**Kick-off: six-axis collaborative welding arm**

Small fabrication shops can't find enough welders, and their batches are too short for a fenced robot cell. They need an arm with a MIG torch that stands at an ordinary welding table beside a person. The welder guides it along the seam by hand, and it then repeats the seam.

We plan 1,200 a year. It is a middle-priced machine, so cost counts. We are a robot builder with our own machine shop. Assembly is by hand, without an automated line, and tooling must pay for itself at this volume.

**Performance**
- Reach 1300 mm. Payload 12.5 kg at the tool face, torch included, held anywhere in that reach.
- Repeatability ±0.05 mm.
- 120°/s at base and shoulder, 180°/s from the elbow outward.
- A full turn either way at every joint except the elbow.
- At most 40 kg with the torch, so that two people can move it.

**Safety and abuse**
- Work without a fence, to ISO 10218-1. Hold its pose when power fails.
- A sideways knock on the nozzle must make the torch give way and stop the arm before the force passes 50 N. The arm must survive 150 N there.
- People will trip over the supply cable and the welding hose: allow a 200 N pull on either.
- IP54, with spatter and grinding dust.
- A joint must be exchangeable on site with hand tools.

**What it must fit**
- Table: a 220 mm round pad, four M8 on a 170 mm circle, and two 8 mm pins 120 mm apart on a line 10 mm off centre.
- Control box: 48 V, 615 W at most, and a serial bus, through one 12 mm cable.
- Tool face: ISO 9409-1-50-4-M6.
- Torch supply: the standard air-cooled hose package, 21 mm across with an M12 x 1 nipple, for 1.2 mm wire.

---

**What the shoulder has to lift**

Within that reach, the worst pose is the arm stretched out level. I set 612.7 mm from shoulder to elbow, 571.55 to wrist 1 and 119.85 on to wrist 3, which makes 1304 mm. The payload alone asks 12.5 × 9.81 × 1.304 = 160 N m of the shoulder. The arm's own weight adds about 140, by estimate, so the total is near 300 N m. At the elbow it is at most 12.5 × 9.81 × 0.739 = 91 N m, with the wrist turned so that the tool face lies furthest out, plus about 45. At wrist 1 the payload, centred on the tool face, is 167 mm away and asks 20.5 N m.

One joint size throughout would be simplest to make. But gear and motor of a shoulder joint weigh 4.5 kg, against 1.0 kg for one that suits the wrist. Three big ones in the wrist add 10.6 kg at 1.18 m or more, which is at least 123 N m extra at the shoulder. So I use three sizes of one layout: two large, one medium, three small.

Backlash settles the reducer. A planetary gear with 3 arcminutes of play would let the tool wander 1.1 mm at full reach. I buy hollow strain wave gears, sizes 32, 25 and 20, each with its crossed roller bearing. The circular spline is the output, which gives 101:1. At 80 % efficiency the motors give:

- large: 3.5 × 101 × 0.8 = 283 N m; the gear allows 281 steady and 433 peak
- medium: 1.75 × 101 × 0.8 = 141 N m; 140 steady, 204 peak
- small: 0.55 × 101 × 0.8 = 44 N m; I rate it at 40 steady, 56 peak

The wrists are covered. The elbow holds its 136 N m with 1.35 of its motor's 1.75 N m, but lifting without end, at 136 of 140, isn't shown until the parts beyond it are weighed. The shoulder is 19 N m short of steady torque in that pose, but only while it turns, as the list below shows. The next gear size is too wide for the housing and would make a fourth size of joint, so I keep size 32. The crossed roller bearings take the tilting moments, and their supplier must confirm the moment rating.

Power is tight too. The shoulder at rated torque and full speed delivers 281 × 2.09 = 588 W, and behind an 80 % gear its motor must give 735 W, more than the box has. So the controller holds the whole arm within 615 W and trades speed for load.

**Housings, tubes and the connections between them**

Each housing is a T: output at one end, lid at the other, a neighbouring link on the side port. Its inside turns a corner and narrows to a bearing eye, so it needs a sand core. Pressure die casting won't take one, and milling from solid can't reach the corner. Gravity die casting in A356 does both, with walls of 4.5, 4 and 3 mm and 1.5 mm of stock on the machined faces. The elbow bend is cast the same way. The lids are injection moulded in PC-ABS, 2.2 mm thick with 1.5° of draft; six lids an arm make 7,200 a year from three moulds.

The two long links are drawn aluminium tube with turned collars bonded and pinned in. The upper tube is 110 mm across with a 3 mm wall. At 433 N m its bored end sees under 20 MPa, and under 60 beside the pin's hole, against a yield of 276, so stiffness decides. The payload bends it by about 0.5 mm at the tool. The forearm's 85 × 2 mm section in its place would give 1.5 mm.

The six larger connections are V flanges drawn together by two clamp halves and two M5 screws. A ring of axial bolts would need access from inside. I don't trust friction with the torque: two 6 mm dowels carry it alone, 433 / (2 × 0.0535) = 4050 N each, or 143 MPa in shear. On a wrist, a V neck would shrink to 28.5 mm radius, while the gear's screws sit on 31. There, eight radial M4 screws hold a lip instead.

**Wires inside, hose outside**

The hollow shafts leave 13 mm as far as the elbow and 9 mm at the wrists. The 21 mm hose can't pass, so it runs outside, strapped once to the upper arm and twice to the forearm. Power and bus go inside from board to board. Slip rings would give endless turning, which nobody asks for, so the wires are loose torsion wire that twists, with a grommet at each board to keep the twist off the plugs. The full 615 W is 12.8 A, so as far as the elbow each pole has two AWG18 wires.

Each joint has its own drive board, with two processors that both watch position, speed and torque, and encoder rings on motor and output. A pin drops between six teeth of a star on the motor shaft when power fails. The star sits between friction washers under a disc spring, so that a hard stop slips and spares the gear. On the large joint, 800 N × 0.017 m × 2 faces × 0.10 = 2.7 N m. Through a gear that drives back at 70 %, that holds 390 N m.

**Feeling the hand, and letting the torch give way**

For hand guiding I want force at the tool in six directions. A separate sensor would push the torch further out, so I mill the spokes into the tool flange's own 6.5 mm floor, in 7075. It measures 100 N and 10 N m.

The torch neck bends 50° and its holder is offset. The hose leaves beside the mount, yet the nozzle's mouth comes back to within about 6 mm of wrist 3's axis, 451 mm from the tool face. Turning the wrist then hardly moves the wire.

A shear pin would protect the torch once and then need a spare. I use a sprung stem on three balls in hardened cones, which can be reset. The spring, of 4 mm wire, presses with 340 N and the balls sit on a 24 mm radius. Tipping over two balls takes 340 × 0.012 = 4.1 N m, or 10.7 N at the nozzle for a push square to the stem. In the stiffest such direction, over one ball, it is twice that, 21 N. A switch opens after about 0.5 mm. A phenolic adapter keeps the mount and the torch electrically apart from the arm.

The torch's live brass body sits in phenolic laminate. Current passes through a contact band to a copper core, and the copper nozzle is kept apart from it by a ceramic sleeve.

**Building it and taking it apart**

Each joint is built on the bench: stator and seal in the housing, rotor with its rear plate, gear, output flange, brake, encoders, board. Then the arm grows outward from the foot. Wires are threaded and plugged, and some plug housings go on only after threading. Rubber bands cover the clamps, and lids close on foam gaskets. The collision mount is closed as a unit and held by four M4 from the front. To change a joint, take off the lid, pull the plugs, at a wrist take the wires out of the plug that won't pass its shaft, roll back the bands and undo the clamps or lip screws.

**Against the brief**

- Volume: the processes suit 1,200 a year. Cost: not costed, so whether the tooling pays for itself isn't shown; dies and moulds must be quoted.
- Reach: met, 1304 mm.
- Payload: met by calculation. To hold 300 N m fully stretched and level, the shoulder's motor gives at most 300 / 101 = 3.0 N m of its 3.5. The gear's 281 is an average over its turning, and it bears 433 at each start and stop. Lifting there takes 300 / (101 × 0.8) = 3.7 N m, so it can't go on without end; from about 21° above or below level it can. With only the torch, estimated at 2.5 kg with its mount, the shoulder needs about 172 N m.
- Repeatability: to be tested.
- Speed: met with the torch alone, one axis at a time: the shoulder takes 172 × 2.094 / 0.8 = 450 W of the 615, and the motors' back-EMF peaks at 43 V of the 48. Missed when the shoulder lifts the full payload at full stretch: 615 × 0.8 / 300 allows at most 1.64 rad/s, or 94°/s. The full 120°/s would take 300 × 2.094 / 0.8 = 785 W, so I ask the buyer: may the arm slow down there, or can the box give more?
- Full turns: missed with the hose strapped on, which leaves about half of each range. Without it the joints themselves turn ±360°, but over a wide table the upper arm meets the top before the shoulder gets round, and I expect the base's wires to last only within about 320° in constant use. They need a longer free run, to be found by a twist test. The rest is a question to the buyer: will half the range with the hose on, and a shoulder that stops at the table, do?
- Mass: met, about 36 kg of the 40 by estimate.
- Supply, table holes, tool face and hose: met, with 48 V and bus in one 12 mm cable, four M8 on 170 mm, 8 mm pins 120 apart and 10 off centre, four M6 on 50 mm, and M12 x 1 for the 21 mm hose; the foot is 190 mm across on the 220 pad.
- No fence, ISO 10218-1: to be assessed.
- Hand guiding: to be tested. A full 12.5 kg weighs 123 N, over the sensor's range, so it is meant for the torch.
- Power failure: met by calculation, 390 N m against 300 at the shoulder and 195 against 136 at the elbow, but a joint can sag up to one tooth, 60 / 101 = 0.6°, or 14 mm at full reach from the shoulder alone. Whether that sag will do is for the buyer to say.
- Sideways knock: missed in some directions. Square to the stem the switch opens at about 11 to 22 N, and the weight of torch and hose can add 7. A knock square to the nozzle in the plane of the neck's bend meets the stem at a slant and can take about 35 N, to which the weight adds 7 × 35 / 21 = 12. That makes 47 N, where a spring of 680 N would need 82. It is under 50 only on an estimated weight, and it only opens the switch. The nozzle then gives about 19 mm more before the stem meets its stop, so I must work out from what speed the arm stops within that. Straight along the stem it takes 340 N. There the arm relies on its own contact sensing, which has to be tested along the stem before anyone works beside it. If it can't stop the arm within 50 N, the mount needs a softer slide there. The weakest side opens at 11 N, of which the weight can take 7, so whether it stays shut in fast moves and hand guiding has to be tested.
- 150 N at the nozzle: to be tested. It puts 150 × 0.451 = 68 N m on the tool face, and I estimate the sensor's spokes just behind it at 420 MPa against a yield of 503. That margin is thin; if they yield, they must be made wider than 6 mm, at some cost in signal. It also turns wrist 2 with 150 × 0.568 = 85 N m, over that joint's 56 peak, though under the 191 that its gear bears in a stop.
- 200 N pull: to be tested. The gland's two M4 screws see only 11 MPa; the grip of gland and straps is the question.
- IP54, spatter and grinding dust: to be tested.
- Joint exchange: the joints come off with hand tools; to be tried and timed.
- Torch heating: to be tested before we print a current rating.

The model below doesn't have the base's longer wires yet. I won't release it until they are in.

design.py (build123d, millimetres) builds the pieces and their assembly, and ends with product, the parts list, where each made piece names the folder of its shop programs. Part 1 of 4:

FILE: design.py
"""Six-axis collaborative arm of 1300 mm reach with a MIG torch on a collision mount."""

from dataclasses import dataclass, replace
from functools import cache
from math import ceil, cos, radians, sin, sqrt, tan
from typing import NamedTuple

from build123d import *


# ---------------------------------------------------------------- axes and pose
SHOULDER_HEIGHT, UPPER_ARM, FOREARM = 180.7, 612.7, 571.55
SHOULDER_OFFSET, ELBOW_OFFSET = 176, 136.7
WRIST_1, WRIST_2, WRIST_3 = 134.85, 119.85, 116.55
FOOT_TURN = 155
POSE = (-30, -39, 88, 0.5, 89, 184)

# ---------------------------------------------------------------- standard sizes
PITCH = {2: 0.4, 2.5: 0.45, 3: 0.5, 4: 0.7, 5: 0.8, 6: 1, 8: 1.25, 10: 1.5}
CLEAR = {2: 2.4, 2.5: 2.9, 3: 3.4, 4: 4.5, 5: 5.5, 6: 6.6, 8: 8.5}
CAP_HEAD = {2: (3.8, 1.5), 3: (5.5, 2.5), 4: (7, 3), 5: (8.5, 4), 6: (10, 5), 8: (13, 6)}  # ISO 4762: across, key
BUTTON_HEAD = {2.5: (4.7, 1.3, 1.5), 3: (5.7, 1.65, 2), 4: (7.6, 2.2, 2.5), 5: (9.5, 2.75, 3), 6: (10.5, 3.3, 4)}  # ISO 7380: across, high, key
SUNK_HEAD = 8.96  # ISO 10642 M4
BEARINGS = {"6005": (25, 47, 12), "6805": (25, 37, 7), "6804": (20, 32, 7)}
CLIP, CLIP_GROOVE, CLIP_DEPTH = 1.2, 1.3, 0.5  # DIN 471, 18 and 22
LEAD, SLIP, EASY, BOND, PRESS = 0.5, 0.02, 0.04, 0.04, 0.005  # lead-in chamfer; a side: slip fit, easy fit, bond line, bearing seat
TIGHT = 0.01  # a side: pressed hubs, bushes and dowels
STOCK = 1.5  # on the machined faces of castings

# ---------------------------------------------------------------- connections between links
NECK, NECK_DEPTH, RIDGE_DEPTH, RIDGE_ROOT, RIDGE_TIP = 7, 17.5, 14, 3.5, 2.2  # V flange with 20 degree flanks
CLAMP_WIDTH, CLAMP_GAP, CLAMP_SCREW_DEPTH, CLAMP_SEAT, CLAMP_FOAM = 11, 1.2, 7.8, 8, 1
SPIGOT, DOWEL, DOWEL_LENGTH, DOWEL_DEPTH = 3, 6, 14, 22.5  # two dowels alone carry the peak torque
LIP, LIP_BORE, LIP_GAP, LIP_SCREWS, LIP_SCREW_AT, LIP_SINK = 10.5, 41, 1, 8, 5.1, 0.35
BAND_SEAT, BAND, BAND_STRETCH, BAND_PRESS, WEAR_PLAY = 1, 1.5, 0.4, 0.25, 0.3

# ---------------------------------------------------------------- common to all joints
FLANGE, FLANGE_POCKET, FLANGE_RIM, FLANGE_HUB = 11.5, 5, 2, 5
TUBE_WALL, TUBE_STOP, INNER_SEAL = 1.5, 1, 4  # wire tube; the seal round the shaft's nose is as wide as it is deep
SEAL_WIDTH, HUB_LIP, PLATE_SPIGOT, BEARING_LAP = 4, 1.5, 2, 2
WAVE_SPRING, WAVE_STRIP, WAVE_PRESS = 1, 0.4, 0.3
RETAINER, RETAINER_SUNK, RETAINER_NIP, RETAINER_SCREW, SPACER_WALL = 1.5, 1, 0.1, (2.5, 6), 1.2  # the rear bearing stands proud of its seat by the nip
PLATE_SCREWS, RIBS, RIB, WIRE_SLOT = (30, 150, 270), (90, 150, 210, 270), 4, 18
CAM_HUB, SHAFT_FLAT, NOSE_STEP, STEP, ROTOR_COLLAR = 4, 0.6, 1, 0.5, (1, 1.5)
STAR, STAR_TEETH, STAR_TOOTH, STAR_DEPTH = 2, 6, 4, 3
BRAKE_AT, BRAKE_FLAT, FRICTION_WASHER, WASHER_PLAY = 1, 0.8, 1, 0.05
SOLENOID_WIDTH, SOLENOID_HEIGHT, SOLENOID_TURN, SOLENOID_EARS, SOLENOID_EARS_AT, SOLENOID_FOOT, PIN, PIN_STROKE = 10, 8, 105, 15, 7, 1, 4, 3
GUIDE_GAP, GUIDE, GUIDE_HEIGHT, GUIDE_BUSH = 1, 5, 8.5, 6  # the rim round the star, which carries the brake pin
OUTPUT_TRACK, MOTOR_TRACK, ENCODER_GAP = (8.2, 11.25, 14.5), (21, 24.25, 27.5), 1.3  # nonius rings of 32/31 and 64/63 pole pairs: inner, reading and outer radius
OUTPUT_RING_HUB, MOTOR_RING_HUB = 2, 2.5
SLUG, SLUG_SEAT, PAD, PAD_SQUEEZED = 20, 3.5, 1.5, 1.2  # heat path from the bridge to the rear plate
BOARD, BOARD_POST, POST_HEX, POST_STUD, BUSH, GROMMET_HOLE = 1.6, 16, 5.5, 5, 10, 13
BUS_NETS = ("+48V", "GND", "BUS_A", "BUS_B")
TWIN_NETS = ("+48V", "GND", "BUS_A", "+48V", "GND", "BUS_B")  # two contacts a pole, as far as the elbow
BUNDLE, TWIN_BUNDLE = 1.3, 2.2  # radii
LID_WALL, LID_DRAFT, LID_CROWN, LID_TILT, LID_LAP, LID_BEAD, LID_POCKET = 2.2, 1.5, 2, 5, 1.4, 2.3, 7
GASKET, GASKET_SQUEEZED, LID_WASHER, WIRE_CLIP = 3, 2.2, 0.5, 4

# ---------------------------------------------------------------- wrist lids
LID_RIB, LID_RIB_HEIGHT = (3.4, 2.6), 1  # radii at bead and screw
LID_PAD, LID_PAD_HEIGHT, LID_PAD_TURN, LID_PAD_TOP = 16, 0.5, 156, 47


@dataclass(eq=False)
class Joint:
    """One size of joint. Z runs from the output to the lid, X out of the side port; the origin is where the two cross."""

    name: str
    radius: float
    wall: float
    end: float  # the housing's face at the output
    shoulder: float  # where the side port's full diameter ends
    blend: float  # centre-line radius of the sweep from barrel to port
    port_bore: float
    seam: float  # the lid's lower edge on the axis
    slope: float
    top: float
    lid_edge: float
    posts: tuple  # radius, count, first angle
    lid_posts: tuple  # the length of each above the board
    gear: tuple  # catalogue size; radii of outer ring, circular spline and teeth
    gear_heights: tuple  # circular spline, bearing, brim
    gear_screws: tuple  # thread, count, outer radius and length, inner radius and length
    bulkhead: float
    bearing: str
    waves: int  # of the washer under the front bearing
    seal: float
    shaft: tuple  # radii of bush seat, end seats and rotor seat
    motor: tuple  # radii of stator and air gap, stack, end windings
    plate: tuple  # thickness, thread
    star: float
    grams: tuple  # gear, stator, rotor
    rating: tuple  # at the output: N m without end, N m peak, degrees a second
    motor_torque: tuple  # N m without end and peak
    amps: float  # in each phase, at the rated output
    disc: tuple  # the brake's disc spring: across, bore, thick, free height, fitted height
    solenoid: float  # its length
    plugs: tuple  # where the cables from the hollow shaft, the side port, the motor and the brake plug in
    slug: tuple = ()  # its place under the bridge
    clamped: bool = True

    def __post_init__(self):
        self.mate = self.end - (NECK if self.clamped else LIP + LIP_GAP)
        self.port = self.shoulder + (NECK if self.clamped else 0)
        self.spline = self.mate + FLANGE
        self.race = self.spline + self.gear_heights[0]
        self.brim = self.race + self.gear_heights[1]
        self.seat = self.brim + self.gear_heights[2]
        self.journal, self.bearing_seat, self.bearing_width = (size / part for size, part in zip(BEARINGS[self.bearing], (2, 2, 1)))
        self.spring_seat = self.seat + SEAL_WIDTH + HUB_LIP
        self.front_bearing = self.spring_seat + WAVE_SPRING
        self.hub = self.front_bearing + self.bearing_width
        self.stator = self.hub + 1
        self.sleeve = self.stator + self.motor[2] + self.motor[3] + PLATE_SPIGOT + 1
        self.deck = self.sleeve + self.plate[0]
        self.retainer = self.deck - RETAINER_SUNK - RETAINER
        self.rear_bearing = self.retainer - self.bearing_width
        self.plate_hub = self.rear_bearing - HUB_LIP
        self.cam_top = self.race + 8
        self.nose, self.nose_end = self.shaft[1] - NOSE_STEP, self.spline - INNER_SEAL + LEAD
        self.brake = self.deck + BRAKE_AT
        self.brake_seat = self.brake - LEAD
        self.washer = ceil(self.disc[0] / 2)
        self.brake_clip = self.brake + 2 * FRICTION_WASHER + STAR + self.disc[4]
        self.board = self.deck + BOARD_POST
        self.encoder = self.board - ENCODER_GAP
        self.shaft_end = self.board - 4.2
        self.output_ring = self.shaft_end + LEAD
        self.guide = self.star + GUIDE_GAP
        self.retainer_screws = self.guide - 3
        self.lid_standoffs = dict(zip(("short lid standoff", "lid standoff", "long lid standoff"), sorted(set(self.lid_posts))))
        self.inside = self.radius - self.wall
        self.tube = self.shaft[0] - 1
        self.way = self.tube - TUBE_WALL
        self.plate_screws = self.motor[0] + self.plate[1] + 2


# Motor torque x 101 x 0.8 gives 283, 141 and 44 N m without end; gear sizes 32 and 25 bear 281 and 140 N m on average, and 433 and 204 N m at each start and stop.
# At full speed the motors' back-EMF peaks at 43, 43 and 36 V between lines.
LARGE = Joint("Large", radius=76, wall=4.5, end=-81, shoulder=81, blend=80, port_bore=43, seam=57, slope=18, top=95, lid_edge=11,
              posts=(66, 6, 30), lid_posts=(35, 30, 25, 25, 30, 35),
              gear=(32, 71, 55, 40.6), gear_heights=(14, 24.4, 3.6), gear_screws=(5, 12, 66, 35, 49, 30), bulkhead=9,
              bearing="6005", waves=6, seal=17.5, shaft=(9, 11, 15), motor=(50, 30, 32, 8), plate=(6, 4), star=30,
              grams=(2940, 1150, 440), rating=(281, 433, 120), motor_torque=(3.5, 8), amps=14, disc=(45, 22.4, 1, 2.3, 1.3),
              solenoid=19, plugs=((-36, 0), (48, 20.5), (44, -37), (-37, 42.5)), slug=(13, -45))
MEDIUM = Joint("Medium", radius=60, wall=4, end=-61.5, shoulder=61.5, blend=61, port_bore=32, seam=44, slope=23, top=78, lid_edge=9,
               posts=(50.5, 4, 45), lid_posts=(25, 20, 20, 25),
               gear=(25, 55, 42.5, 31.8), gear_heights=(10, 20.7, 3.3), gear_screws=(4, 12, 51, 30, 37, 25), bulkhead=7.5,
               bearing="6805", waves=5, seal=17.5, shaft=(9, 11, 14), motor=(42.5, 26, 22, 6), plate=(5, 4), star=26,
               grams=(1310, 580, 230), rating=(140, 204, 180), motor_torque=(1.75, 4), amps=10.5, disc=(45, 22.4, 0.8, 2, 1.1),
               solenoid=19, plugs=((-33, 0), (36, 20.5), (20, -31), (-24, 30)), slug=(-15, -42))
# The size 20 gear is ordered with a rim of 84 in place of the catalogue's 90
SMALL = Joint("Small", radius=46, wall=3, end=-57, shoulder=WRIST_2 - 57 - LIP - LIP_GAP, blend=51, port_bore=37, seam=37, slope=21, top=66, lid_edge=10,
              posts=(36, 3, 60), lid_posts=(20, 15, 20),
              gear=(20, 42, 35, 25.4), gear_heights=(7.5, 18.5, 3), gear_screws=(3, 8, 39, 25, 31, 20), bulkhead=5,
              bearing="6804", waves=4, seal=15, shaft=(7, 9, 11.5), motor=(29, 17, 18, 5), plate=(5, 3), star=21,
              grams=(700, 230, 65), rating=(40, 56, 180), motor_torque=(0.55, 1), amps=4, disc=(35.5, 18.3, 0.55, 1.3, 0.7),
              solenoid=14, plugs=((-29, -14), (27, 17.5), (26, -18.5), (-26, 19)), clamped=False)
LONG = replace(SMALL, shoulder=SMALL.shoulder + WRIST_1 - WRIST_2)  # the housing of wrist 2 has a longer port

# ---------------------------------------------------------------- foot: 190 across, four M8 on a 170 circle and two 8 mm pins 120 apart
FOOT_RADIUS, FOOT_RIM, FOOT_CONE, FOOT_BOLTS, FOOT_PINS = 95, 22, 78, 85, (10, 60)
FOOT_TOP = SHOULDER_HEIGHT + LARGE.mate
SCALLOP_ROOT, SCALLOP_ANGLE = 8, 38
FOOT_BORE, FOOT_CEILING, FOOT_WEB = 48, 78, 6
BOLT_BOSS, PIN_BOSS, POCKET_CORNER = 15, 11, 11  # radii
POCKET_STEPS = ((86, 26), (81, 44), (76, 60), (60, FOOT_CEILING))  # radius and depth
ARM_CABLE, CABLE_NOTCH, GLAND_THREAD, GLAND_LENGTH = 12, 16, 20, 19
GLAND_PLATE, GLAND_PLATE_THICK, GLAND_SCREWS, GLAND_HOLE = 23, 4, 19, 22
CEILING_HOLES, FERRITE, FERRITE_AT, FERRITE_LEAN = ((14, 38), 25), (25, 28), (21, 19.5), 35
EARTH_AT, EARTH_WASHER = (17, 0), 0.8
COIL_AT, COIL_RADIUS, COIL_TURNS = (-235, 145, 0), 98, 3

# ---------------------------------------------------------------- tubes and elbow bend
UPPER_TUBE, FOREARM_TUBE = (55, 52), (42.5, 40.5)  # radii
SHOULDER_FLARE, ELBOW_FLARE, FOREARM_FLARE, WRIST_FLARE = 22, 8, 16, 6
FLARE_RIM, FLARE_RUN, FLARE_BLEND, TUBE_LAP, COLLAR_WALL = 3, 6, 10, 22, 2.5
TUBE_SEAT, TUBE_PIN, TUBE_PIN_TURN = 0.4, (3, 6), 90  # bored out of the drawn tube; a pin under the hose clocks each collar
BEND_RADIUS, BEND_PORT, BEND_WEB = 61, 73, 5
BEND_TOP = ELBOW_OFFSET + MEDIUM.mate
HOSE, HOSE_GAP, HOSE_SQUEEZE, STRAP_WIDTH, STRAP_WALL, STRAP_WAIST, STRAP_SLIT = 21, 7.5, 0.5, 18, 2.5, 12, 2
UPPER_STRAP, FOREARM_STRAPS = 355, (157, 435)
HOSE_AT_WRIST = (((775, -15, 38), (-5, -7, -3)), ((640, -75, 3), (-10, 0, -1)))  # place and heading
HOSE_AT_BEND, HOSE_AT_SHOULDER = ((10, -100, 0), (-10, -2, 1)), ((170, -113, 0), (-10, -5, 0))
HOSE_AT_ELBOW = (((590, -128, -27), (-10, 0, 4)),)
HOSE_ON_FLOOR = (((272, 118, 70), (0, 3, -10)), ((190, 138, HOSE / 2), (-1, 0, 0)), ((70, 145, HOSE / 2), (-10, 3, 0)), ((-166, 328, HOSE / 2), (-1, 1, 0)))

# ---------------------------------------------------------------- tool flange, ISO 9409-1-50-4-M6; Z runs out of its face
TOOL_RADIUS, TOOL_SPIGOT, TOOL_SPIGOT_HEIGHT, TOOL_RECESS, TOOL_RECESS_DEPTH, TOOL_BOLTS = 45, 31.5, 6.5, 15.75, 6, 25
TOOL_BACK = -WRIST_3 - SMALL.mate
TOOL_GAP = 0.5  # round and behind the tool plate
TOOL_PLATE, TOOL_PAD, TOOL_THREAD, TOOL_SEAL, TOOL_SEAL_GROOVE = 12.5, 24, 8, (60, 2), (30.4, -10, -7.5)
TOOL_ROOM, TOOL_FLOOR, TOOL_LEDGE, TOOL_LEDGE_AT, TOOL_POSTS, TOOL_POST_TURNS = 39, -19, -21, 31.5, 34.5, (30, 150, 270)
SENSOR_TURN, SENSOR_HUB, SENSOR_SLOT, SPOKE, SPOKE_ROOT, BLADE, BLADE_SPAN = -22.5, 21, 3.5, 6, 12, 1.5, 24
SENSOR_SCREW, SENSOR_SCREWS, SENSOR_SCREW_SEAT, SENSOR_DOWEL, SENSOR_DOWELS = (5, 10), 20, -16, (3, 8), 6.5
GAUGE_RING, GAUGES, GAUGE_FOIL, TOOL_BOARD_RADIUS, TOOL_BOARD_EAR = (29.5, 38), (13.75, 16.75), 0.3, 31, 7.6
BRIDGE, BRIDGE_HUB, BRIDGE_ARM, BRIDGE_POST, BRIDGE_STUD = 1.5, 11, 8, 20, 6
SOCKET_AT, SOCKET_SEAT, SOCKET_FLAT = -31, 44, 14
TOOL_PLUGS = {"bus": (BUS_NETS, (0, 0), 0), "socket": (("IN_2", "IN_3", "IN_1", "IN_0", "+12V", "OUT_1", "OUT_0", "GND"), (17, 0), 90),
              "sensor": (("+3V3", "GND", "SCK", "MISO", "MOSI", "FT_CS"), (-3, -24), 0)}  # nets, place and turn on the tool board
TOOL_PLUG, TOOL_PLUG_HEIGHT, TOOL_PLUG_REACH = 10, 15, 20  # the angled plug of the mount's lead

# ---------------------------------------------------------------- collision mount and holder
MOUNT_TURN, HOLDER_TURN = 40, 30
ADAPTER_RADIUS, ADAPTER, ADAPTER_LAP = 43, 14, 4
MOUNT_RADIUS, MOUNT_WAIST, MOUNT_RING, MOUNT_SPLIT, MOUNT_END, MOUNT_NOSE = 38, 35, 17, 23, 76, (17, 80)
CLAWS, CLAW, CLAW_CIRCLE, CLAW_END, CLAW_SCREWS = 6, 5, 38.5, 47, (30, 40)
MOUNT_BORE, MOUNT_FLOOR, MOUNT_PILOT, MOUNT_SPIGOT, MOUNT_STOP, MOUNT_STROKE = 30, 70, 15, 1.5, 43, 3
MOUNT_SCREWS, MOUNT_SCREW_TURNS, MOUNT_SCREW_SEAT, MOUNT_DOWEL, MOUNT_DOWEL_TURN, ADAPTER_SEAT = 34, (60, 120, 240, 300), 70.5, (4, 10), 50, 4
BALL, BALL_CIRCLE, BALL_SEAT, BALL_SEAT_EYE, STEM_PLATE = 6, 24, (9, 4), 3, (62, 69)
BALL_AT = (STEM_PLATE[1] + MOUNT_FLOOR) / 2
STEM_CROWN, STEM_SEAL, STEM_FLAT = 6, (14, 4), 1
SWITCH_LENGTH, SWITCH_STROKE, SWITCH_ROOM, SWITCH_NUT_AT, LEAD_HOLE, LEAD_AT = 20, 3.5, 22, 30.5, 3, 20
SPRING_OUTER, SPRING_WIRE, SPRING_FREE, SPRING_COILS, SPRING_GUIDE = 38, 4, 57, 3.5, 14.5  # 340 N: the seat lets go at 4.1 N m, one and a half times torch and hose
STEM, STEM_SEAT, STEM_END, ARM_FROM, ARM, ARM_HUB, ARM_REACH = 11, 7, 116, 88, 16, 16, 35
BOX, BOX_FLAT, BOX_AT, BOX_SCREWS, BUTTON_AT = (16, 24, 54), 36, 42, (54, 63), 42
BOX_ROOM, BOX_ROOM_AT, BOX_OUTLET, BOX_OUTLET_AT, BUTTON_LENGTH, MOUNT_LEAD = (12, 18, 31), 33, 6, (42, 28), 8, 2.5
LINK, LINK_WIDTH, LINK_SIDES, LINK_LEAN, LINK_HEAD, TONGUE = 44, 28, (-4, 14), 4, 5, 12
HOLDER_REACH, HOLDER_DROP, HOLDER_END, HOLDER_RING, HOLDER_BORE, HOLDER_HALF, HOLDER_SLIT, TORCH_LEAN = 88, 13, 20, 26, 16, 22, 1.5, 6
LINK_DOWEL, LINK_DOWEL_AT, HOLDER_DOWEL, HOLDER_DOWEL_AT = (4, 10), 10, (3, 8), 19.5
LINK_DOWEL_PLAY = 0.01  # a pair at each end of the link keeps the tool point within 0.2 mm

# ---------------------------------------------------------------- torch; Z runs from the holder toward the nozzle
GRIP_END, GRIP_TAIL, GRIP, GRIP_STEP, GRIP_GROOVES, COLLAR_FROM = -134, 22, 25, (-100, -88), (-124, -116, -108), -38
INSULATOR, INSULATOR_FROM, TORCH_BODY, TORCH_BODY_FROM, TORCH_BODY_TO, SHELL_END, NUT_THREAD = 12, -50, 9, -62, 14, 38, 28
GRIP_THREAD, GRIP_THREAD_TO, BODY_COLLAR, NIPPLE_THREAD, NIPPLE, CORE_FROM, LINER_COLLAR = 26, -8, (10, 4), 12, 28, -10, 4
GRIP_BORE, NIPPLE_WASHER, BODY_FLATS = 11, 1.5, (16, TORCH_BODY_FROM, TORCH_BODY_FROM + 10)
NECK_DOWEL, NECK_DOWEL_AT, NECK_DOWEL_TURNS = (2.5, 8), 11.2, (120, 240)  # the neck goes on one way only
CONTACT_BAND, NECK_O_RING = (5.6, -7, 7), (6.2, 9, 11)  # grooves in the neck's socket: radius, from, to
NUT_RADIUS, NUT_FROM, NUT_TO, SLEEVE, SLEEVE_END = 17, 24, 55, 12, 206
NUT_FLATS = (32, NUT_TO - 15, NUT_TO)
JACKET, INSULATION, CORE, CORE_BORE, LINER = 9, 8, 5, 3.5, 2  # radii
BEND_FROM, NECK_RADIUS, NECK_ANGLE, NECK_STRAIGHT = 208, 40, 50, 60
NOZZLE_SEAT, NOZZLE_SEAT_FROM, NOZZLE, NOZZLE_FROM, NOZZLE_TO, NOZZLE_THREAD = 11, -10, 12, 4, 35, 20
NOZZLE_THREAD_TO, NOZZLE_LEDGE = 12, (8.5, 16)
DIFFUSER, DIFFUSER_NOSE, DIFFUSER_FROM, DIFFUSER_TO, GAS_HOLES_AT, CORE_TO, CORE_RELIEF, TIP_FROM, TIP_TO = 6.5, 5.5, -6, 17, 7.5, 4, 2, 10, 35
DIFFUSER_FLATS = (9, NOZZLE_THREAD_TO, DIFFUSER_TO)
GUARD_FROM, GUARD_HEAD, GUARD_PLAY = -12, 9.2, 0.1

UP, DOWN = (Align.CENTER, Align.CENTER, Align.MIN), (Align.CENTER, Align.CENTER, Align.MAX)
FLIP = Rot(180, 0, 0)


# ================================================================ helpers
class Holes(NamedTuple):
    """Like holes; each place lies in the mouth with Z pointing out. kind: drill, flat, ream, bore or tap."""

    places: list
    d: float
    depth: float
    kind: str = "drill"
    through: bool = True
    sink: float = 0
    pitch: float = 0


def polar(radius, angle, z=0):
    return radius * cos(radians(angle)), radius * sin(radians(angle)), z


def spaced(count, first=0):
    return [first + 360 * k / count for k in range(count)]


def on_circle(radius, angles, z, down=False):
    return [Pos(polar(radius, angle, z)) * (FLIP if down else Pos()) for angle in angles]


def along_x(x):
    return Location(Plane((x, 0, 0), x_dir=(0, 0, 1), z_dir=(1, 0, 0)))


def along_y(x, y, z, way):
    return Pos(x, y, z) * Rot(-90 * way, 0, 0)


def radial(radius, angles, z):
    return [Pos(0, 0, z) * Rot(0, 0, angle) * along_x(radius) for angle in angles]


def moved(frame, holes):
    return holes._replace(places=[frame * place for place in holes.places])


def outline(corners):
    """A closed outline; a third number rounds that corner."""
    with BuildSketch() as sketch:
        Polygon(*[corner[:2] for corner in corners], align=None)
        for a, b, *radius in corners:
            if radius:
                fillet(sketch.vertices().sort_by_distance((a, b, 0))[0], radius[0])
    return sketch.sketch


def spin(profile, frame=Pos(), mode=Mode.ADD, arc=360):
    """Revolves a profile of (radius, z) about the frame's Z."""
    revolve(frame * (Plane.XZ * outline(profile)), frame.z_axis, arc, mode=mode)


def ring(inner, outer, low, high):
    return [(inner, low), (outer, low), (outer, high), (inner, high)]


def broken(inner, outer, low, high, edge=0.3):
    return [(inner, low + edge), (inner + edge, low), (outer - edge, low), (outer, low + edge), (outer, high - edge), (outer - edge, high), (inner + edge, high), (inner, high - edge)]


def lifted(profile, z, way=1):
    return [(r, z + way * h, *rest) for r, h, *rest in profile]


def drill(*sets):
    for holes in sets:
        pitch = holes.pitch or PITCH.get(holes.d)
        if holes.sink:
            with Locations(*[place * Pos(0, 0, 1) for place in holes.places]):
                Cone(0.5, holes.sink / 2 + 1, holes.sink / 2 + 0.5, align=DOWN, mode=Mode.SUBTRACT)
        with Locations(*holes.places):
            Cylinder(holes.d / 2, holes.depth, align=DOWN, mode=Mode.SUBTRACT)
            if holes.kind == "tap" and not holes.through:
                Cylinder(round(holes.d - pitch + 0.01, 1) / 2, holes.depth + 2 * pitch, align=DOWN, mode=Mode.SUBTRACT)


def dowel_holes(places, dowel, pressed):
    """Half of the dowel's length is pressed into one piece, and the other half slips into the next."""
    d, length = dowel
    return Holes(places, d - 2 * TIGHT if pressed else d + SLIP, length / 2 + (0.5 if pressed else 1), "ream", False)


def mill_flats(across, low, high, turns=(0, 180)):
    with Locations(*[Rot(0, 0, turn) * Pos(across, 0, low) for turn in turns]):
        Box(across, 2 * across, high - low, align=UP, mode=Mode.SUBTRACT)


def with_flats(profile, flats, *holes):
    """A turned piece with two spanner flats: across, from, to."""
    with BuildPart() as piece:
        spin(profile)
        mill_flats(*flats)
        drill(*holes)
    return piece.part


def turned(profile, *holes):
    with BuildPart() as piece:
        spin(profile)
        drill(*holes)
    return piece.part


# ================================================================ standard parts
def screw(d, length, head, key):
    top = head[-1][1]
    with BuildPart() as piece:
        spin([(0, -length), (0.38 * d, -length), (d / 2, 0.12 * d - length), *head, (0, top)])
        with BuildSketch(Plane.XY.offset(top)):
            RegularPolygon(key / 2, 6, major_radius=False)
        extrude(amount=-0.55 * (top - head[0][1]), mode=Mode.SUBTRACT)
    return piece.part


@cache
def make_cap_screw(d, length):
    across, key = CAP_HEAD[d]
    return screw(d, length, [(d / 2, 0), (across / 2, 0), (across / 2, 0.9 * d), (0.45 * across, d)], key)


@cache
def make_button_screw(d, length):
    across, high, key = BUTTON_HEAD[d]
    return screw(d, length, [(d / 2, 0), (across / 2, 0), (across / 2, 0.2 * high), (0.4 * across, 0.7 * high), (0.23 * across, high)], key)


def make_wrist_screw():
    return screw(4, 10, [(2, 2 - SUNK_HEAD / 2), (SUNK_HEAD / 2, 0)], 2.5)


def make_set_screw():
    with BuildPart() as piece:
        spin([(0, -8), (1.9, -8), (2.5, -7.4), (2.5, 0), (0, 0)])
        with BuildSketch():
            RegularPolygon(1.25, 6, major_radius=False)
        extrude(amount=-2.5, mode=Mode.SUBTRACT)
    return piece.part


@cache
def make_dowel(d, length):
    return turned([(0, 0), (0.4 * d, 0), (d / 2, 0.1 * d), (d / 2, length - 0.1 * d), (0.4 * d, length), (0, length)])


def dowels(frame, dowel, places, sunk=0.5):
    return copies(frame, make_dowel(*dowel), [place * Pos(0, 0, -sunk * dowel[1]) for place in places])


def make_washer(bore, across, thick):
    return turned(ring(bore / 2, across / 2, 0, thick))


def make_nut(d, across, high, dome=0):
    with BuildPart() as nut:
        with BuildSketch():
            RegularPolygon(across / 2, 6, major_radius=False)
        extrude(amount=high)
        if dome:
            spin([(0, high), (0.475 * across, high), (0.475 * across, dome, 0.45 * across), (0, dome)])
        Cylinder(d / 2, 0.6 * dome or high, align=UP, mode=Mode.SUBTRACT)
    return nut.part


def make_lock_nut():
    with BuildPart() as nut:
        add(make_nut(3, 5.5, 2.4))
        spin([(1.5, 2.4), (2.6, 2.4), (2.2, 4), (1.5, 4)])
    return nut.part


@cache
def make_standoff(length, stud=POST_STUD):
    with BuildPart() as post:
        with BuildSketch():
            RegularPolygon(POST_HEX / 2, 6, major_radius=False)
        extrude(amount=length)
        Cylinder(1.5, stud, align=DOWN)
        drill(Holes([Pos(0, 0, length)], 3, min(POST_STUD + 2, length - 1)))
    return post.part


def make_bearing_ring(j, outer):
    """Balls and their track are drawn as one V"""
    track, middle = j.journal + 0.32 * (j.bearing_seat - j.journal) + 0.05 * outer, j.bearing_width / 2
    balls = [(track, middle - 1.5), (track - 0.7, middle), (track, middle + 1.5)]
    if outer:
        return turned(broken(track, j.bearing_seat, 0, j.bearing_width) + balls[::-1])
    corners = broken(j.journal, track, 0, j.bearing_width)
    return turned(corners[:4] + balls + corners[4:])


def make_wave_washer(j):
    """Drawn a little higher than its room: it loads both bearings with about 60 N (wrists 30)."""
    inner, outer, rise = j.bearing_seat - 2.8, j.bearing_seat - 0.3, WAVE_SPRING + WAVE_PRESS - WAVE_STRIP
    span = 0.9 * inner * sin(radians(180 / j.waves))
    wave = [(y * span, z * rise) for y, z in ((-1, 0), (-0.15, 1), (0.15, 1), (1, 0))]
    with BuildPart() as washer:
        with BuildSketch():
            Circle(outer + 1)
            with PolarLocations(outer, j.waves):
                Rectangle(2 * outer - 1.5 * inner, 2 * span, mode=Mode.SUBTRACT)
        extrude(amount=WAVE_STRIP)
        for turn in spaced(j.waves):
            extrude(Plane.YZ.rotated((0, 0, turn)).offset(outer) * outline(wave + lifted(wave, WAVE_STRIP)[::-1]), outer - 0.75 * inner, both=True)
        spin(ring(inner, outer, -1, 2 * WAVE_SPRING), mode=Mode.INTERSECT)
    return washer.part


def make_disc_spring(j):
    """As fitted: its rim bears on the upper friction washer and its eye on the circlip; all three turn with the shaft."""
    across, bore, thick, _, fitted = j.disc
    return turned([(bore / 2, fitted - thick), (across / 2, 0), (across / 2, thick), (bore / 2, fitted)])


def make_circlip(j):
    groove = j.shaft[1] - CLIP_DEPTH
    with BuildPart() as clip:
        with BuildSketch():
            with Locations((0.4, 0)):
                Circle(groove + 2.2)
            with Locations((-groove - 1.8, 0)):
                RectangleRounded(4, 9, 1.5)
                Rectangle(8, 1.5, mode=Mode.SUBTRACT)
                with GridLocations(0, 5, 1, 2):
                    Circle(0.9, mode=Mode.SUBTRACT)
            Circle(groove, mode=Mode.SUBTRACT)
        extrude(amount=CLIP)
    return clip.part


# ================================================================ connections: the origin lies in the mating face, Z points out of the socket half
def v_flange(j):
    """From the shoulder to the mating face."""
    neck, ridge = j.radius - NECK_DEPTH, j.radius - RIDGE_DEPTH
    return [(neck, -NECK), (neck, -RIDGE_ROOT), (ridge, -RIDGE_TIP), (ridge, 0)]


def port_outside(j):
    seat = j.radius - BAND_SEAT
    return v_flange(j) if j.clamped else [(seat, 0), (seat, LIP)]


def port_inside(j, depth):
    mouth = [(j.port_bore + LEAD, 0), (j.port_bore, -LEAD)] if j.clamped else [(LIP_BORE + LEAD, LIP), (LIP_BORE, LIP - LEAD), (LIP_BORE, 0), (j.port_bore, 0)]
    return [*mouth, (j.port_bore, -depth)]


def port_depth(j):
    return SPIGOT + 1 if j.clamped else j.wall + 2


def port_cut(j, depth):
    """What the lathe takes off a cast port."""
    outside, beyond = port_outside(j), j.radius + 2
    return [(beyond, outside[0][1]), *outside, *port_inside(j, depth), (0, -depth), (0, 20), (beyond, 20)]


def port_print(j):
    """The sand round and in a cast port."""
    (_, shoulder), *_, (rim, face) = port_outside(j)
    beyond = j.radius + 3
    if j.clamped:
        return [(0, face + STOCK), (rim + STOCK, face + STOCK), (rim + STOCK, shoulder + STOCK), (beyond, shoulder + STOCK), (beyond, 35), (0, 35)]
    return [(0, STOCK), (LIP_BORE - STOCK, STOCK), (LIP_BORE - STOCK, face + STOCK), (beyond, face + STOCK), (beyond, 35), (0, 35)]


def spigot_end(j):
    """The plug half of a clamped connection, from its spigot to its shoulder."""
    pilot = j.port_bore - EASY
    return [(pilot - LEAD, -SPIGOT), (pilot, LEAD - SPIGOT), (pilot, 0), *lifted(v_flange(j), 0, -1)[::-1]]


def dowel_places(j, down=False):
    return on_circle(j.radius - DOWEL_DEPTH, (90, 270), 0, down)


def lip_places(radius):
    return radial(radius, spaced(LIP_SCREWS, 180 / LIP_SCREWS), LIP_SCREW_AT)


def socket_holes(j):
    if j.clamped:
        return Holes(dowel_places(j), DOWEL + 0.03, DOWEL_LENGTH / 2 + 1, "ream", False)
    return Holes(lip_places(j.radius - BAND_SEAT), CLEAR[4], 5, sink=SUNK_HEAD + 2 * LIP_SINK)


def plug_holes(j, through=False):
    if j.clamped:
        return Holes(dowel_places(j, True), DOWEL - 0.02, DOWEL_LENGTH / 2 + 0.5, "ream", False)
    return Holes(lip_places(LIP_BORE), 4, 8, "tap", through)


def clamp_profile(j):
    neck, ridge, half = j.radius - NECK_DEPTH, j.radius - RIDGE_DEPTH, CLAMP_WIDTH / 2
    bore, root, rim = neck + 0.5, ridge + CLAMP_FOAM, j.radius - BAND_SEAT
    mouth, floor = (RIDGE_ROOT - (r - neck) * (RIDGE_ROOT - RIDGE_TIP) / (ridge - neck) for r in (bore, root))
    return [(bore, -half), (rim, -half), (rim, half), (bore, half), (bore, mouth), (root, floor), (root, -floor), (bore, -mouth)]


def clamp_holes(j):
    x, face = j.radius - CLAMP_SCREW_DEPTH, CLAMP_GAP / 2
    return [Holes([along_y(x, face, 0, -1)], CLEAR[5], CLAMP_SEAT), Holes([along_y(-x, face, 0, -1)], 5, 10, "tap", False)]


def clamp_pocket(j):
    with BuildSketch(Plane.XZ.offset(-CLAMP_SEAT)) as pocket, Locations((j.radius - CLAMP_SCREW_DEPTH + 5, 0)):
        SlotCenterToCenter(10, 9)
    return pocket.sketch


def make_clamp_half(j):
    with BuildPart() as half:
        spin(clamp_profile(j), arc=180)
        split(bisect_by=Plane.ZX.offset(CLAMP_GAP / 2))
        extrude(clamp_pocket(j), -j.radius, mode=Mode.SUBTRACT)
        drill(*clamp_holes(j))
    return half.part


def make_clamp_seal(j):
    ridge = j.radius - RIDGE_DEPTH
    with BuildPart() as foam:
        spin(ring(ridge - 0.4, ridge + CLAMP_FOAM, -1.5, 1.5), Rot(0, 0, 1), arc=178)
    return foam.part


def band_profile(j):
    """Stretched on; its edges press on both shoulders."""
    seat, (low, high) = j.radius - BAND_SEAT - BAND_STRETCH, (-NECK, NECK) if j.clamped else (0, LIP + LIP_GAP)
    return ring(seat, seat + BAND, low - BAND_PRESS, high + BAND_PRESS)


def make_flat_ring(j):
    return turned(band_profile(j))


def wear_ring_profile(j):
    outer = j.radius - BAND_SEAT - 0.1
    return ring(outer - 6, outer, CLAMP_WIDTH / 2, NECK - WEAR_PLAY) if j.clamped else ring(LIP_BORE + 0.1, outer, LIP, LIP + LIP_GAP - WEAR_PLAY)


def make_wear_ring(j):
    return turned(wear_ring_profile(j))


# ================================================================ housings
def tee(j, radius, low, high, out):
    """A barrel and a side port of one diameter that flow into each other, with a flat cheek on each side."""
    k = j.blend
    with BuildPart() as body:
        spin(ring(0, radius, low, high))
        with Locations((k, 0, 0)):
            Box(2 * k, 3 * k, 2 * k, mode=Mode.SUBTRACT)
        with BuildSketch(Plane.XZ):
            with BuildLine():
                Line((0, -k), (0, k))
                RadiusArc((0, k), (k, 0), -k)
                RadiusArc((k, 0), (0, -k), -k)
            make_face()
        extrude(amount=radius, both=True)
        for way in (1, -1):
            with BuildSketch(Plane.XY.offset(way * k)):
                Circle(radius)
                split(bisect_by=Plane.YZ)
            revolve(axis=Axis((k, 0, way * k), (0, -way, 0)), revolution_arc=90)
        spin(ring(0, radius, k, out), along_x(0))
    return body.part


def seam_plane(j, lift):
    return Plane((0, 0, j.seam + lift), x_dir=(cos(radians(j.slope)), 0, sin(radians(j.slope))), z_dir=(-sin(radians(j.slope)), 0, cos(radians(j.slope))))


@cache
def housing_skin(j):
    return tee(j, j.radius, j.end - 10, j.top + 5, j.port + 20)


@cache
def housing_prints(j):
    """The ends of the sand core, which lie in the die."""
    with BuildPart() as prints:
        spin(ring(0, j.radius + 3, 0, j.top + 25))
        split(bisect_by=seam_plane(j, LID_LAP + STOCK))
        spin(ring(0, j.radius + 3, j.end - 25, j.end - STOCK))
        spin(port_print(j), along_x(j.port))
    return prints.part


@cache
def housing_room(j):
    """The cored inside: gear cup, bulkhead, bearing hub, ribbed motor sleeve and the wire way to the port.
    Where ribs and floor meet the wall, the core's edges are drawn without their radius"""
    floor, cup, sleeve, ledge = j.seat + j.bulkhead, j.radius - 0.5, j.motor[0] + j.wall, j.motor[0] - STOCK
    hub, gear, eye = j.bearing_seat + 3.5, j.gear[1] - STOCK, j.journal
    with BuildPart() as room:
        add(tee(j, j.inside, j.end - 10, j.top + 10, j.port + 20))
        split(bisect_by=Plane.YZ.offset(j.shoulder - j.wall - 0.8), keep=Keep.BOTTOM)
        with Locations((j.radius, 0, floor)):
            Box(2 * j.radius, j.radius, 200, align=DOWN, mode=Mode.SUBTRACT)
        spin(ring(0, j.port_bore - STOCK, 0, j.port + 25), along_x(0))
        spin([(0, j.end - 20), (cup, j.end - 20), (cup, floor), (sleeve, floor, 2), (sleeve, j.sleeve + STOCK), (0, j.sleeve + STOCK)], mode=Mode.SUBTRACT)
        with Locations(*[Rot(0, 0, angle + 180) * Pos(2 - j.plate_screws, 0, j.sleeve + STOCK) for angle in PLATE_SCREWS]):
            Cone(j.plate[1] + 3.5, j.plate[1] + 2.5, j.sleeve + STOCK - floor + 1, align=DOWN, mode=Mode.SUBTRACT)
        with Locations(Pos(0, 0, floor - 1)), Locations(*[Rot(0, 0, angle) * Pos(j.inside, 0, 0) for angle in RIBS]):
            Box(2 * (j.inside - j.motor[0]), RIB, j.sleeve - floor - 6, align=UP, mode=Mode.SUBTRACT)
        spin([(0, j.end - 15), (gear, j.end - 15), (gear, j.seat - STOCK, 2), (eye, j.seat - STOCK), (eye, j.hub - 1), (hub, j.hub - 1, 1),
              (hub, floor, 2), (ledge, floor, 2), (ledge, j.sleeve + 5), (0, j.sleeve + 5)])
    return room.part


def gear_bore(j):
    gear, lip = j.gear[1] + SLIP, j.bearing_seat - 2.5 if j.bearing_seat - 2.5 < j.seal else j.seal - 1.5
    return [(gear + LEAD, j.end), (gear, j.end + LEAD), (gear, j.seat), (j.seal + LEAD, j.seat), (j.seal, j.seat + LEAD), (j.seal, j.seat + SEAL_WIDTH),
            (lip, j.seat + SEAL_WIDTH), (lip, j.spring_seat)]


def motor_bore(j):
    stator, bearing = j.motor[0] + BOND, j.bearing_seat + PRESS
    return [(stator + LEAD, j.sleeve), (stator, j.sleeve - LEAD), (stator, j.stator), (bearing + 2.5, j.stator), (bearing, j.stator - 2.5), (bearing, j.spring_seat)]


def housing_holes(j):
    thread, count, circle, *_ = j.gear_screws
    return [Holes(on_circle(circle, spaced(count, 180 / count), j.seat, True), thread, j.bulkhead + 3, "tap"),
            Holes(on_circle(j.plate_screws, PLATE_SCREWS, j.sleeve), j.plate[1], 9, "tap", False), moved(along_x(j.port), socket_holes(j))]


def make_housing(j):
    with BuildPart() as housing:
        add(housing_skin(j))
        add(housing_room(j), mode=Mode.SUBTRACT)
        split(bisect_by=seam_plane(j, LID_LAP), keep=Keep.BOTTOM)
        split(bisect_by=Plane.XY.offset(j.end))
        faced = j.plate_screws + j.plate[1] + 1
        spin([(0, j.end), *gear_bore(j), *motor_bore(j)[::-1], (faced, j.sleeve), (faced, j.sleeve + 2 * STOCK), (0, j.sleeve + 2 * STOCK)], mode=Mode.SUBTRACT)
        spin(port_cut(j, port_depth(j)), along_x(j.port), Mode.SUBTRACT)
        drill(*housing_holes(j))
    return housing.part


# ================================================================ lids
def seam_oval(j, radius, lift):
    with BuildSketch(seam_plane(j, lift)) as oval:
        Ellipse(radius / cos(radians(j.slope)), radius)
    return oval.sketch


def lid_wall(j, z):
    """The radius of the drafted wall."""
    return j.radius - 0.2 - (z - lid_foot(j)) * tan(radians(LID_DRAFT))


def lid_foot(j):
    return j.seam - (j.radius + 5) * tan(radians(j.slope))


def dome(j, inset):
    """A drafted wall under a shallow crown that falls away from the side port."""
    low, high, beyond = lid_foot(j), j.top + 15, 1.5 * j.radius
    with BuildPart() as body:
        spin([(0, low), (lid_wall(j, low) - inset, low), (lid_wall(j, high) - inset, high), (0, high)])
        spin([(0, 0), (j.radius / 2, 0, 4 * j.radius), (beyond, -2 * LID_CROWN), (beyond, 40), (0, 40)], Pos(0, 0, j.top - inset) * Rot(0, -LID_TILT, 180), Mode.SUBTRACT)
        fillet(body.edges().filter_by(GeomType.BSPLINE), j.lid_edge - inset)
    return body.part


def post_places(j, z):
    return on_circle(j.posts[0], spaced(*j.posts[1:]), z)


def boss_places(j, lift):
    return [Rot(0, 0, angle) * Pos(j.posts[0], 0, j.board + BOARD + length + lift) for angle, length in zip(spaced(*j.posts[1:]), j.lid_posts)]


def lid_post_places(j, length):
    return [place for place, own in zip(post_places(j, j.board + BOARD), j.lid_posts) if own == length]


def screw_pockets(j, width, lift):
    for place in boss_places(j, lift):
        with BuildSketch(Plane(place)) as pocket, Locations((8, 0)):
            SlotCenterToCenter(16, width)
        extrude(pocket.sketch, 20, taper=-4, mode=Mode.SUBTRACT)


def rib_span(j):
    return lid_foot(j), j.board + BOARD + min(j.lid_posts) + LID_WALL


def lid_rib(j, inset):
    """On the tall side, from the bead up to the screw; it is cored from inside."""
    low, screw = rib_span(j)
    spin([(0, low), (LID_RIB[0], low), (LID_RIB[1], screw + 1), (0, screw + 1)], Pos(LID_RIB[0] - LID_RIB_HEIGHT - lid_wall(j, low) + inset, 0, 0))


def lid_pad(j):
    """A shallow pad beside the rib."""
    low, screw = rib_span(j)
    with BuildPart(mode=Mode.PRIVATE) as pad:
        spin([(0, low), *[(lid_wall(j, z) + LID_PAD_HEIGHT, z) for z in (low, LID_PAD_TOP)], (0, LID_PAD_TOP)])
        with BuildSketch(Plane.YZ.rotated((0, 0, LID_PAD_TURN))), Locations((0, low)):
            Trapezoid(LID_PAD, screw - low, 90 - LID_DRAFT, align=(Align.CENTER, Align.MIN))
        extrude(amount=j.radius + 5, mode=Mode.INTERSECT)
    add(pad.part)


@cache
def lid_outside(j):
    with BuildPart() as outside:
        add(dome(j, 0))
        if not j.clamped:
            lid_rib(j, 0)
            lid_pad(j)
        split(bisect_by=seam_plane(j, 1))
        screw_pockets(j, LID_POCKET, LID_WALL)
        loft([seam_oval(j, j.radius + out, lift) for out, lift in ((LID_BEAD, 0), (LID_BEAD - 0.1, 4.2), (LID_BEAD - 0.8, 5.4), (LID_BEAD - 1.8, 6))], ruled=True)
    return outside.part


@cache
def lid_room(j):
    with BuildPart() as room:
        add(dome(j, LID_WALL))
        if not j.clamped:
            lid_rib(j, LID_WALL)
        screw_pockets(j, LID_POCKET + 2 * LID_WALL - 0.6, 0)
        loft([seam_oval(j, j.radius + 0.9, -1), seam_oval(j, j.radius + 0.5, LID_LAP + GASKET_SQUEEZED)], ruled=True)
        with Locations(*boss_places(j, -1)):
            Cylinder(CLEAR[3] / 2, LID_WALL + 1, align=UP)
    return room.part


def make_lid(j):
    with BuildPart() as lid:
        add(lid_outside(j))
        add(lid_room(j), mode=Mode.SUBTRACT)
    return lid.part


def make_gasket(j):
    with BuildPart() as gasket:
        with BuildSketch():
            Ellipse(j.radius / cos(radians(j.slope)), j.radius)
            Ellipse(j.inside / cos(radians(j.slope)), j.inside, mode=Mode.SUBTRACT)
        extrude(amount=GASKET)
    return gasket.part


# ================================================================ strain wave gear: the hat is fast to the housing, the circular spline is the output (101:1)
def gear_screw_places(j, z):
    return on_circle(j.gear_screws[2], spaced(j.gear_screws[1], 180 / j.gear_screws[1]), z, True)


def flange_screw_places(j, z):
    return on_circle(j.gear_screws[4], spaced(j.gear_screws[1], 15 * j.clamped), z, True)


def raceway(j, play):
    """The ring of crossed rollers as one V"""
    radius, middle, roller = j.gear[2] - 1 + play, (j.race + j.brim) / 2, (j.gear[1] - j.gear[2]) * 0.36
    return [(radius, middle - roller), (radius + roller, middle), (radius, middle + roller)]


def make_circular_spline(j):
    return turned(broken(j.gear[3] + 0.1, j.gear[2], j.spline, j.race), Holes(flange_screw_places(j, j.spline), CLEAR[j.gear_screws[0]], j.gear_heights[0]))


def make_inner_race(j):
    bore, rim, thread = j.gear[3] + 1.5, j.gear[2] - 1, j.gear_screws[0]
    return turned([(bore, j.race), (rim, j.race), *raceway(j, 0), (rim, j.brim - 1), (bore, j.brim - 1)], Holes(flange_screw_places(j, j.race), thread, 2.5 * thread))


def make_outer_race(j):
    track, low = raceway(j, 0.05), j.race + 1
    return turned([(track[0][0], low), (j.gear[1], low), (j.gear[1], j.brim), (track[0][0], j.brim), *track[::-1]],
                  Holes(gear_screw_places(j, low), CLEAR[j.gear_screws[0]], j.gear_heights[1]))


def make_flexspline(j):
    teeth, rim, boss, skin = j.gear[3], j.gear[1], j.gear[2] + 1, j.brim + 1
    return turned([(teeth - 0.8, j.spline + 0.5), (teeth, j.spline + 0.5), (teeth, j.race), (teeth - 0.3, j.race + 1), (teeth - 0.3, skin), (boss, skin), (boss, j.brim),
                   (rim, j.brim), (rim, j.seat - LEAD), (rim - LEAD, j.seat), (boss, j.seat), (boss, skin + 0.5), (teeth - 0.8, skin + 0.5)],
                  Holes(gear_screw_places(j, j.brim), CLEAR[j.gear_screws[0]], j.gear_heights[2]))


def make_wave_generator(j):
    """Pressed on the shaft, which alone carries 37 N m (wrists 24); flat and circlip secure it. The cam and its thin ball bearing are drawn round"""
    seat, rim, low, hub = j.shaft[1], j.gear[3] - 0.85, j.spline + 1, j.spline + CAM_HUB
    with BuildPart() as cam:
        spin([(0, hub), (seat + 5, hub), (seat + 5, low), (rim - 5, low), (rim - 5, low + 1), (rim - 1.5, low + 1), (rim - 1.5, low), (rim, low), (rim, j.race),
              (seat + 4, j.race), (seat + 4, j.cam_top), (0, j.cam_top)])
        with BuildSketch(Plane.XY.offset(j.spline)):
            Circle(seat)
            split(bisect_by=Plane.YZ.offset(seat - SHAFT_FLAT + SLIP), keep=Keep.BOTTOM)
        extrude(amount=j.cam_top - j.spline, mode=Mode.SUBTRACT)
    return cam.part


def flange_pocket(j):
    return j.tube + FLANGE_HUB, j.gear_screws[4] - 9


def output_flange_profile(j):
    """Gear pilot, seal seat and the wire tube's socket are bored in one chucking."""
    pilot, pocket, top, seal, floor = j.gear[2] + SLIP, flange_pocket(j)[1], FLANGE + FLANGE_RIM, j.nose + INNER_SEAL, FLANGE - INNER_SEAL
    if j.clamped:
        rim = j.gear[2] + 3.5
        outside = list(dict.fromkeys([(pocket, 0), (pocket, -SPIGOT), *spigot_end(j), (rim, NECK)]))
    else:
        rim = LIP_BORE - SLIP
        outside = [(rim - LEAD, 0), (rim, LEAD)]
    return [(j.way + LEAD, 0), *outside, (rim, top), (pilot + LEAD, top), (pilot, top - LEAD), (pilot, FLANGE), (seal + LEAD, FLANGE), (seal, FLANGE - LEAD), (seal, floor),
            (j.tube + 0.3, floor), (j.tube, floor - 0.3), (j.tube, TUBE_STOP), (j.way, TUBE_STOP), (j.way, LEAD)]


def flange_screw_seat(j):
    thread, *_, length = j.gear_screws
    return FLANGE + j.gear_heights[0] + 2 * thread - length


def output_flange_holes(j):
    thread, places = j.gear_screws[0], flange_screw_places(j, 0)
    return [Holes(places, CLEAR[thread], FLANGE), Holes(places, CAP_HEAD[thread][0] + 0.5, flange_screw_seat(j), "flat", False), plug_holes(j)]


def make_output_flange(j):
    with BuildPart() as flange:
        spin(output_flange_profile(j))
        spin(ring(*flange_pocket(j), 0, FLANGE_POCKET), mode=Mode.SUBTRACT)
        drill(*output_flange_holes(j))
    return flange.part


def wire_tube_profile(j):
    """A pressed foot, the journal for the shaft's bush, and a shoulder for the encoder ring."""
    foot, journal, seat, socket = j.tube + 1.5 * TIGHT, j.tube - SLIP, j.tube - STEP + TIGHT, FLANGE - INNER_SEAL - TUBE_STOP
    shoulder = j.output_ring - j.mate - TUBE_STOP
    end = shoulder + OUTPUT_RING_HUB
    return [(j.way, 0.3), (j.way + 0.3, 0), (foot - 0.3, 0), (foot, 0.3), (foot, socket), (journal, socket + 1), (journal, shoulder - LEAD), (journal - 0.1, shoulder),
            (seat, shoulder), (seat, end - 0.2), (seat - 0.2, end), (j.way + 0.3, end), (j.way, end - 0.3)]

def make_wire_tube(j):
    return turned(wire_tube_profile(j))


# ================================================================ motor, brake and encoders
def shaft_profile(j):
    """From the nose, which runs in the inner seal, over the seats of cam, bearing, rotor, bearing and brake to that of the encoder ring."""
    bush, seat, middle = j.shaft
    bore, cam, journal, middle, groove = bush - STEP, seat + TIGHT, j.journal + PRESS, middle - BOND, seat - CLIP_DEPTH
    front, stack, rear, encoder = j.spline + CAM_HUB + 0.1, j.stator + j.motor[2], j.brake_clip + CLIP, j.shaft_end - MOTOR_RING_HUB
    collar, behind, hub = middle + ROTOR_COLLAR[0], stack + ROTOR_COLLAR[1], seat - STEP + TIGHT
    return [(bore, j.nose_end), (j.nose - 0.4, j.nose_end), (j.nose, j.nose_end + 1), (j.nose, j.spline + LEAD), (cam, j.spline + 1.3), (cam, front - CLIP_GROOVE), (groove, front - CLIP_GROOVE),
            (groove, front), (cam, front), (cam, j.cam_top), (journal - 0.4, j.cam_top), (journal, j.cam_top + 1), (journal, j.hub), (middle - 0.3, j.hub), (middle, j.hub + LEAD),
            (middle, stack), (collar, stack), (collar, behind), (middle, behind), (middle, j.rear_bearing - 0.3), (middle - 0.3, j.rear_bearing), (journal, j.rear_bearing),
            (journal, j.brake_seat - 0.6), (journal - 0.2, j.brake_seat), (seat, j.brake_seat), (seat, rear - CLIP_GROOVE), (groove, rear - CLIP_GROOVE), (groove, rear), (seat, rear),
            (seat, encoder), (hub, encoder), (hub, j.shaft_end - 0.3), (hub - 0.3, j.shaft_end), (bush + 0.3, j.shaft_end), (bush, j.shaft_end - 0.3),
            (bush, j.shaft_end - BUSH), (bore, j.shaft_end - BUSH)]


def brake_flats(j):
    """They drive the friction washers."""
    return 2 * (j.shaft[1] - BRAKE_FLAT), j.brake_seat, j.shaft_end


def make_motor_shaft(j):
    with BuildPart() as shaft:
        spin(shaft_profile(j))
        with Locations((j.shaft[1] - SHAFT_FLAT + 5, 0, j.cam_top)):
            Box(10, 20, j.cam_top - j.nose_end, align=DOWN, mode=Mode.SUBTRACT)
        mill_flats(*brake_flats(j))
    return shaft.part


def make_stator(j):
    outer, gap, stack, ends = j.motor
    inner, back = max(gap + 2, j.bearing_seat + 4.5), outer - 2.5
    with BuildPart() as stator:
        spin([(gap + 0.25, 0), (inner, 0), (inner, 1 - ends, 2), (back, 1 - ends, 2), (back, 0), (outer - LEAD, 0), (outer, LEAD), (outer, stack), (back, stack),
              (back, stack + ends, 2), (inner, stack + ends, 2), (inner, stack), (gap + 0.25, stack)])
        with PolarLocations(gap, 18):
            Box(3, 1.6, stack, align=UP, mode=Mode.SUBTRACT)
    return stator.part


def make_rotor(j):
    _, gap, stack, _ = j.motor
    with BuildPart() as rotor:
        spin(ring(j.shaft[2], gap - 0.25, 0, stack))
        with PolarLocations(gap, 16):
            Box(4, 1, stack, align=UP, mode=Mode.SUBTRACT)
    return rotor.part


def make_shaft_seal(shaft, seat, width):
    """Open toward the grease, at z = 0."""
    lip, rim, back = shaft - 0.3, seat + 0.1, width - 1.5
    return turned([(lip, 1), (lip + 1.2, 0.5), (lip + 2, back), (rim - 1.5, back), (rim - 1.5, 0), (rim, 0), (rim, width - LEAD), (rim - LEAD, width), (lip + 0.8, width)])


def rear_plate_profile(j):
    """The rear bearing locates the shaft both ways against the gear's thrust of 271, 164 and 56 N at most; the front one floats on its wave washer."""
    seat, lip, rim, pilot = j.bearing_seat + PRESS, j.bearing_seat - BEARING_LAP, j.inside - 1.5, j.motor[0] + BOND - EASY
    hub, low, floor = min(j.bearing_seat + 3, j.retainer_screws - 1.5), j.sleeve - PLATE_SPIGOT, j.retainer - RETAINER_NIP
    return [(lip, j.plate_hub), (hub, j.plate_hub), (hub, low), (pilot - LEAD, low), (pilot, low + LEAD), (pilot, j.sleeve),
            (rim, j.sleeve), (rim, j.deck - LEAD), (rim - LEAD, j.deck), (j.guide + GUIDE, j.deck), (j.guide + GUIDE, j.deck + GUIDE_HEIGHT), (j.guide, j.deck + GUIDE_HEIGHT),
            (j.guide, floor), (seat + LEAD, floor), (seat, floor - LEAD), (seat, j.rear_bearing), (lip, j.rear_bearing)]


def retainer_screw_places(j, z):
    return on_circle(j.retainer_screws, spaced(*j.posts[1:]), z)


def retainer_outline(j):
    with BuildSketch() as retainer:
        Circle(j.guide - 0.2)
        Circle(j.bearing_seat - BEARING_LAP, mode=Mode.SUBTRACT)
        with Locations(*retainer_screw_places(j, 0)):
            Circle(CLEAR[RETAINER_SCREW[0]] / 2, mode=Mode.SUBTRACT)
    return retainer.sketch


def make_bearing_retainer(j):
    """Clamps the rear bearing's outer ring on the lip of the rear plate."""
    with BuildPart() as retainer:
        extrude(retainer_outline(j), RETAINER)
    return retainer.part


def bearing_spacer_profile(j):
    return broken(j.journal + 2 * EASY, j.journal + SPACER_WALL, 0, j.brake - j.retainer, 0.2)


def make_bearing_spacer(j):
    """Through it the brake's disc spring holds the inner ring on the shaft's shoulder, with over twice the gear's thrust."""
    return turned(bearing_spacer_profile(j))


def solenoid_place(j):
    return Rot(0, 0, SOLENOID_TURN) * Pos(j.guide + GUIDE + LEAD, 0, j.deck)


def guide_place(j, radius):
    return radial(radius, [SOLENOID_TURN], j.deck + SOLENOID_HEIGHT / 2)


def solenoid_screw_places(j, z):
    return [Pos(SOLENOID_EARS_AT, side * SOLENOID_EARS / 2, z) for side in (1, -1)]


def slug_places(j, z):
    return [Pos(*j.slug, j.deck + z)] if j.slug else []


def rear_plate_holes(j):
    thick, floor = j.plate[0] + PLATE_SPIGOT, j.retainer - RETAINER_NIP
    return [Holes(on_circle(j.plate_screws, PLATE_SCREWS, j.deck), CLEAR[j.plate[1]], j.plate[0]), Holes(post_places(j, j.deck) + slug_places(j, 0), 3, thick, "tap"),
            Holes(retainer_screw_places(j, floor), RETAINER_SCREW[0], floor - j.sleeve + PLATE_SPIGOT, "tap"),
            moved(solenoid_place(j), Holes(solenoid_screw_places(j, 0), 2, thick, "tap")), Holes(guide_place(j, j.guide + GUIDE), GUIDE_BUSH, GUIDE + 1, "ream")]


def wire_slot(start, end):
    return [(start, -WIRE_SLOT / 2, 4.5), (end, -WIRE_SLOT / 2), (end, WIRE_SLOT / 2), (start, WIRE_SLOT / 2, 4.5)]


def plate_slot(j):
    return wire_slot(j.motor[0] - 8.5, j.radius + 5)


def make_rear_plate(j):
    with BuildPart() as plate:
        spin(rear_plate_profile(j))
        extrude(outline(plate_slot(j)), j.deck + LEAD, mode=Mode.SUBTRACT)
        drill(*rear_plate_holes(j))
    return plate.part


def star_outline(j):
    """The disc springs press with 800, 400 and 130 N on two faces of 17, 17 and 13.5 mean radius. At a friction of 0.10 the stars slip at 2.7, 1.4 and 0.35 N m, which through gears
    that drive back at 70 % is 390, 195 and 50 N m, over the rated load; at 0.18 it is 705, 355 and 90 N m, under the gears' 841, 369 and 191 for a stop."""
    with BuildSketch() as star:
        Circle(j.star - STAR_DEPTH)
        with PolarLocations(j.star - STAR_DEPTH, STAR_TEETH):
            RectangleRounded(2 * STAR_DEPTH, STAR_TOOTH, 1)
        fillet([corner for corner in star.vertices() if abs(Vector(corner).length - j.star + STAR_DEPTH) < 0.01], 1)
        Circle(j.shaft[1] + 0.15, mode=Mode.SUBTRACT)
    return star.sketch


def make_brake_star(j):
    with BuildPart() as star:
        extrude(star_outline(j), STAR)
    return star.part


def friction_washer_outline(j):
    with BuildSketch() as eye:
        Circle(j.shaft[1] + WASHER_PLAY)
        Rectangle(brake_flats(j)[0] + 2 * WASHER_PLAY, j.disc[0], mode=Mode.INTERSECT)
    with BuildSketch() as washer:
        Circle(j.washer)
        add(eye.sketch, mode=Mode.SUBTRACT)
    return washer.sketch


def make_friction_washer(j):
    """One on each side of the star, keyed on the shaft's flats, so that only their faces slip."""
    with BuildPart() as washer:
        extrude(friction_washer_outline(j), FRICTION_WASHER)
    return washer.part


def pin_profile(j, play, stroke):
    """The pin reaches through the bush in the rear plate, which takes the star's push."""
    pin, core, tip, back = PIN / 2 + play, 2.8 + play, -GUIDE - GUIDE_GAP, j.solenoid - 3
    return [(0, tip), (pin, tip), (pin, 7 - stroke), (core, 7 - stroke), (core, back), (0, back)]
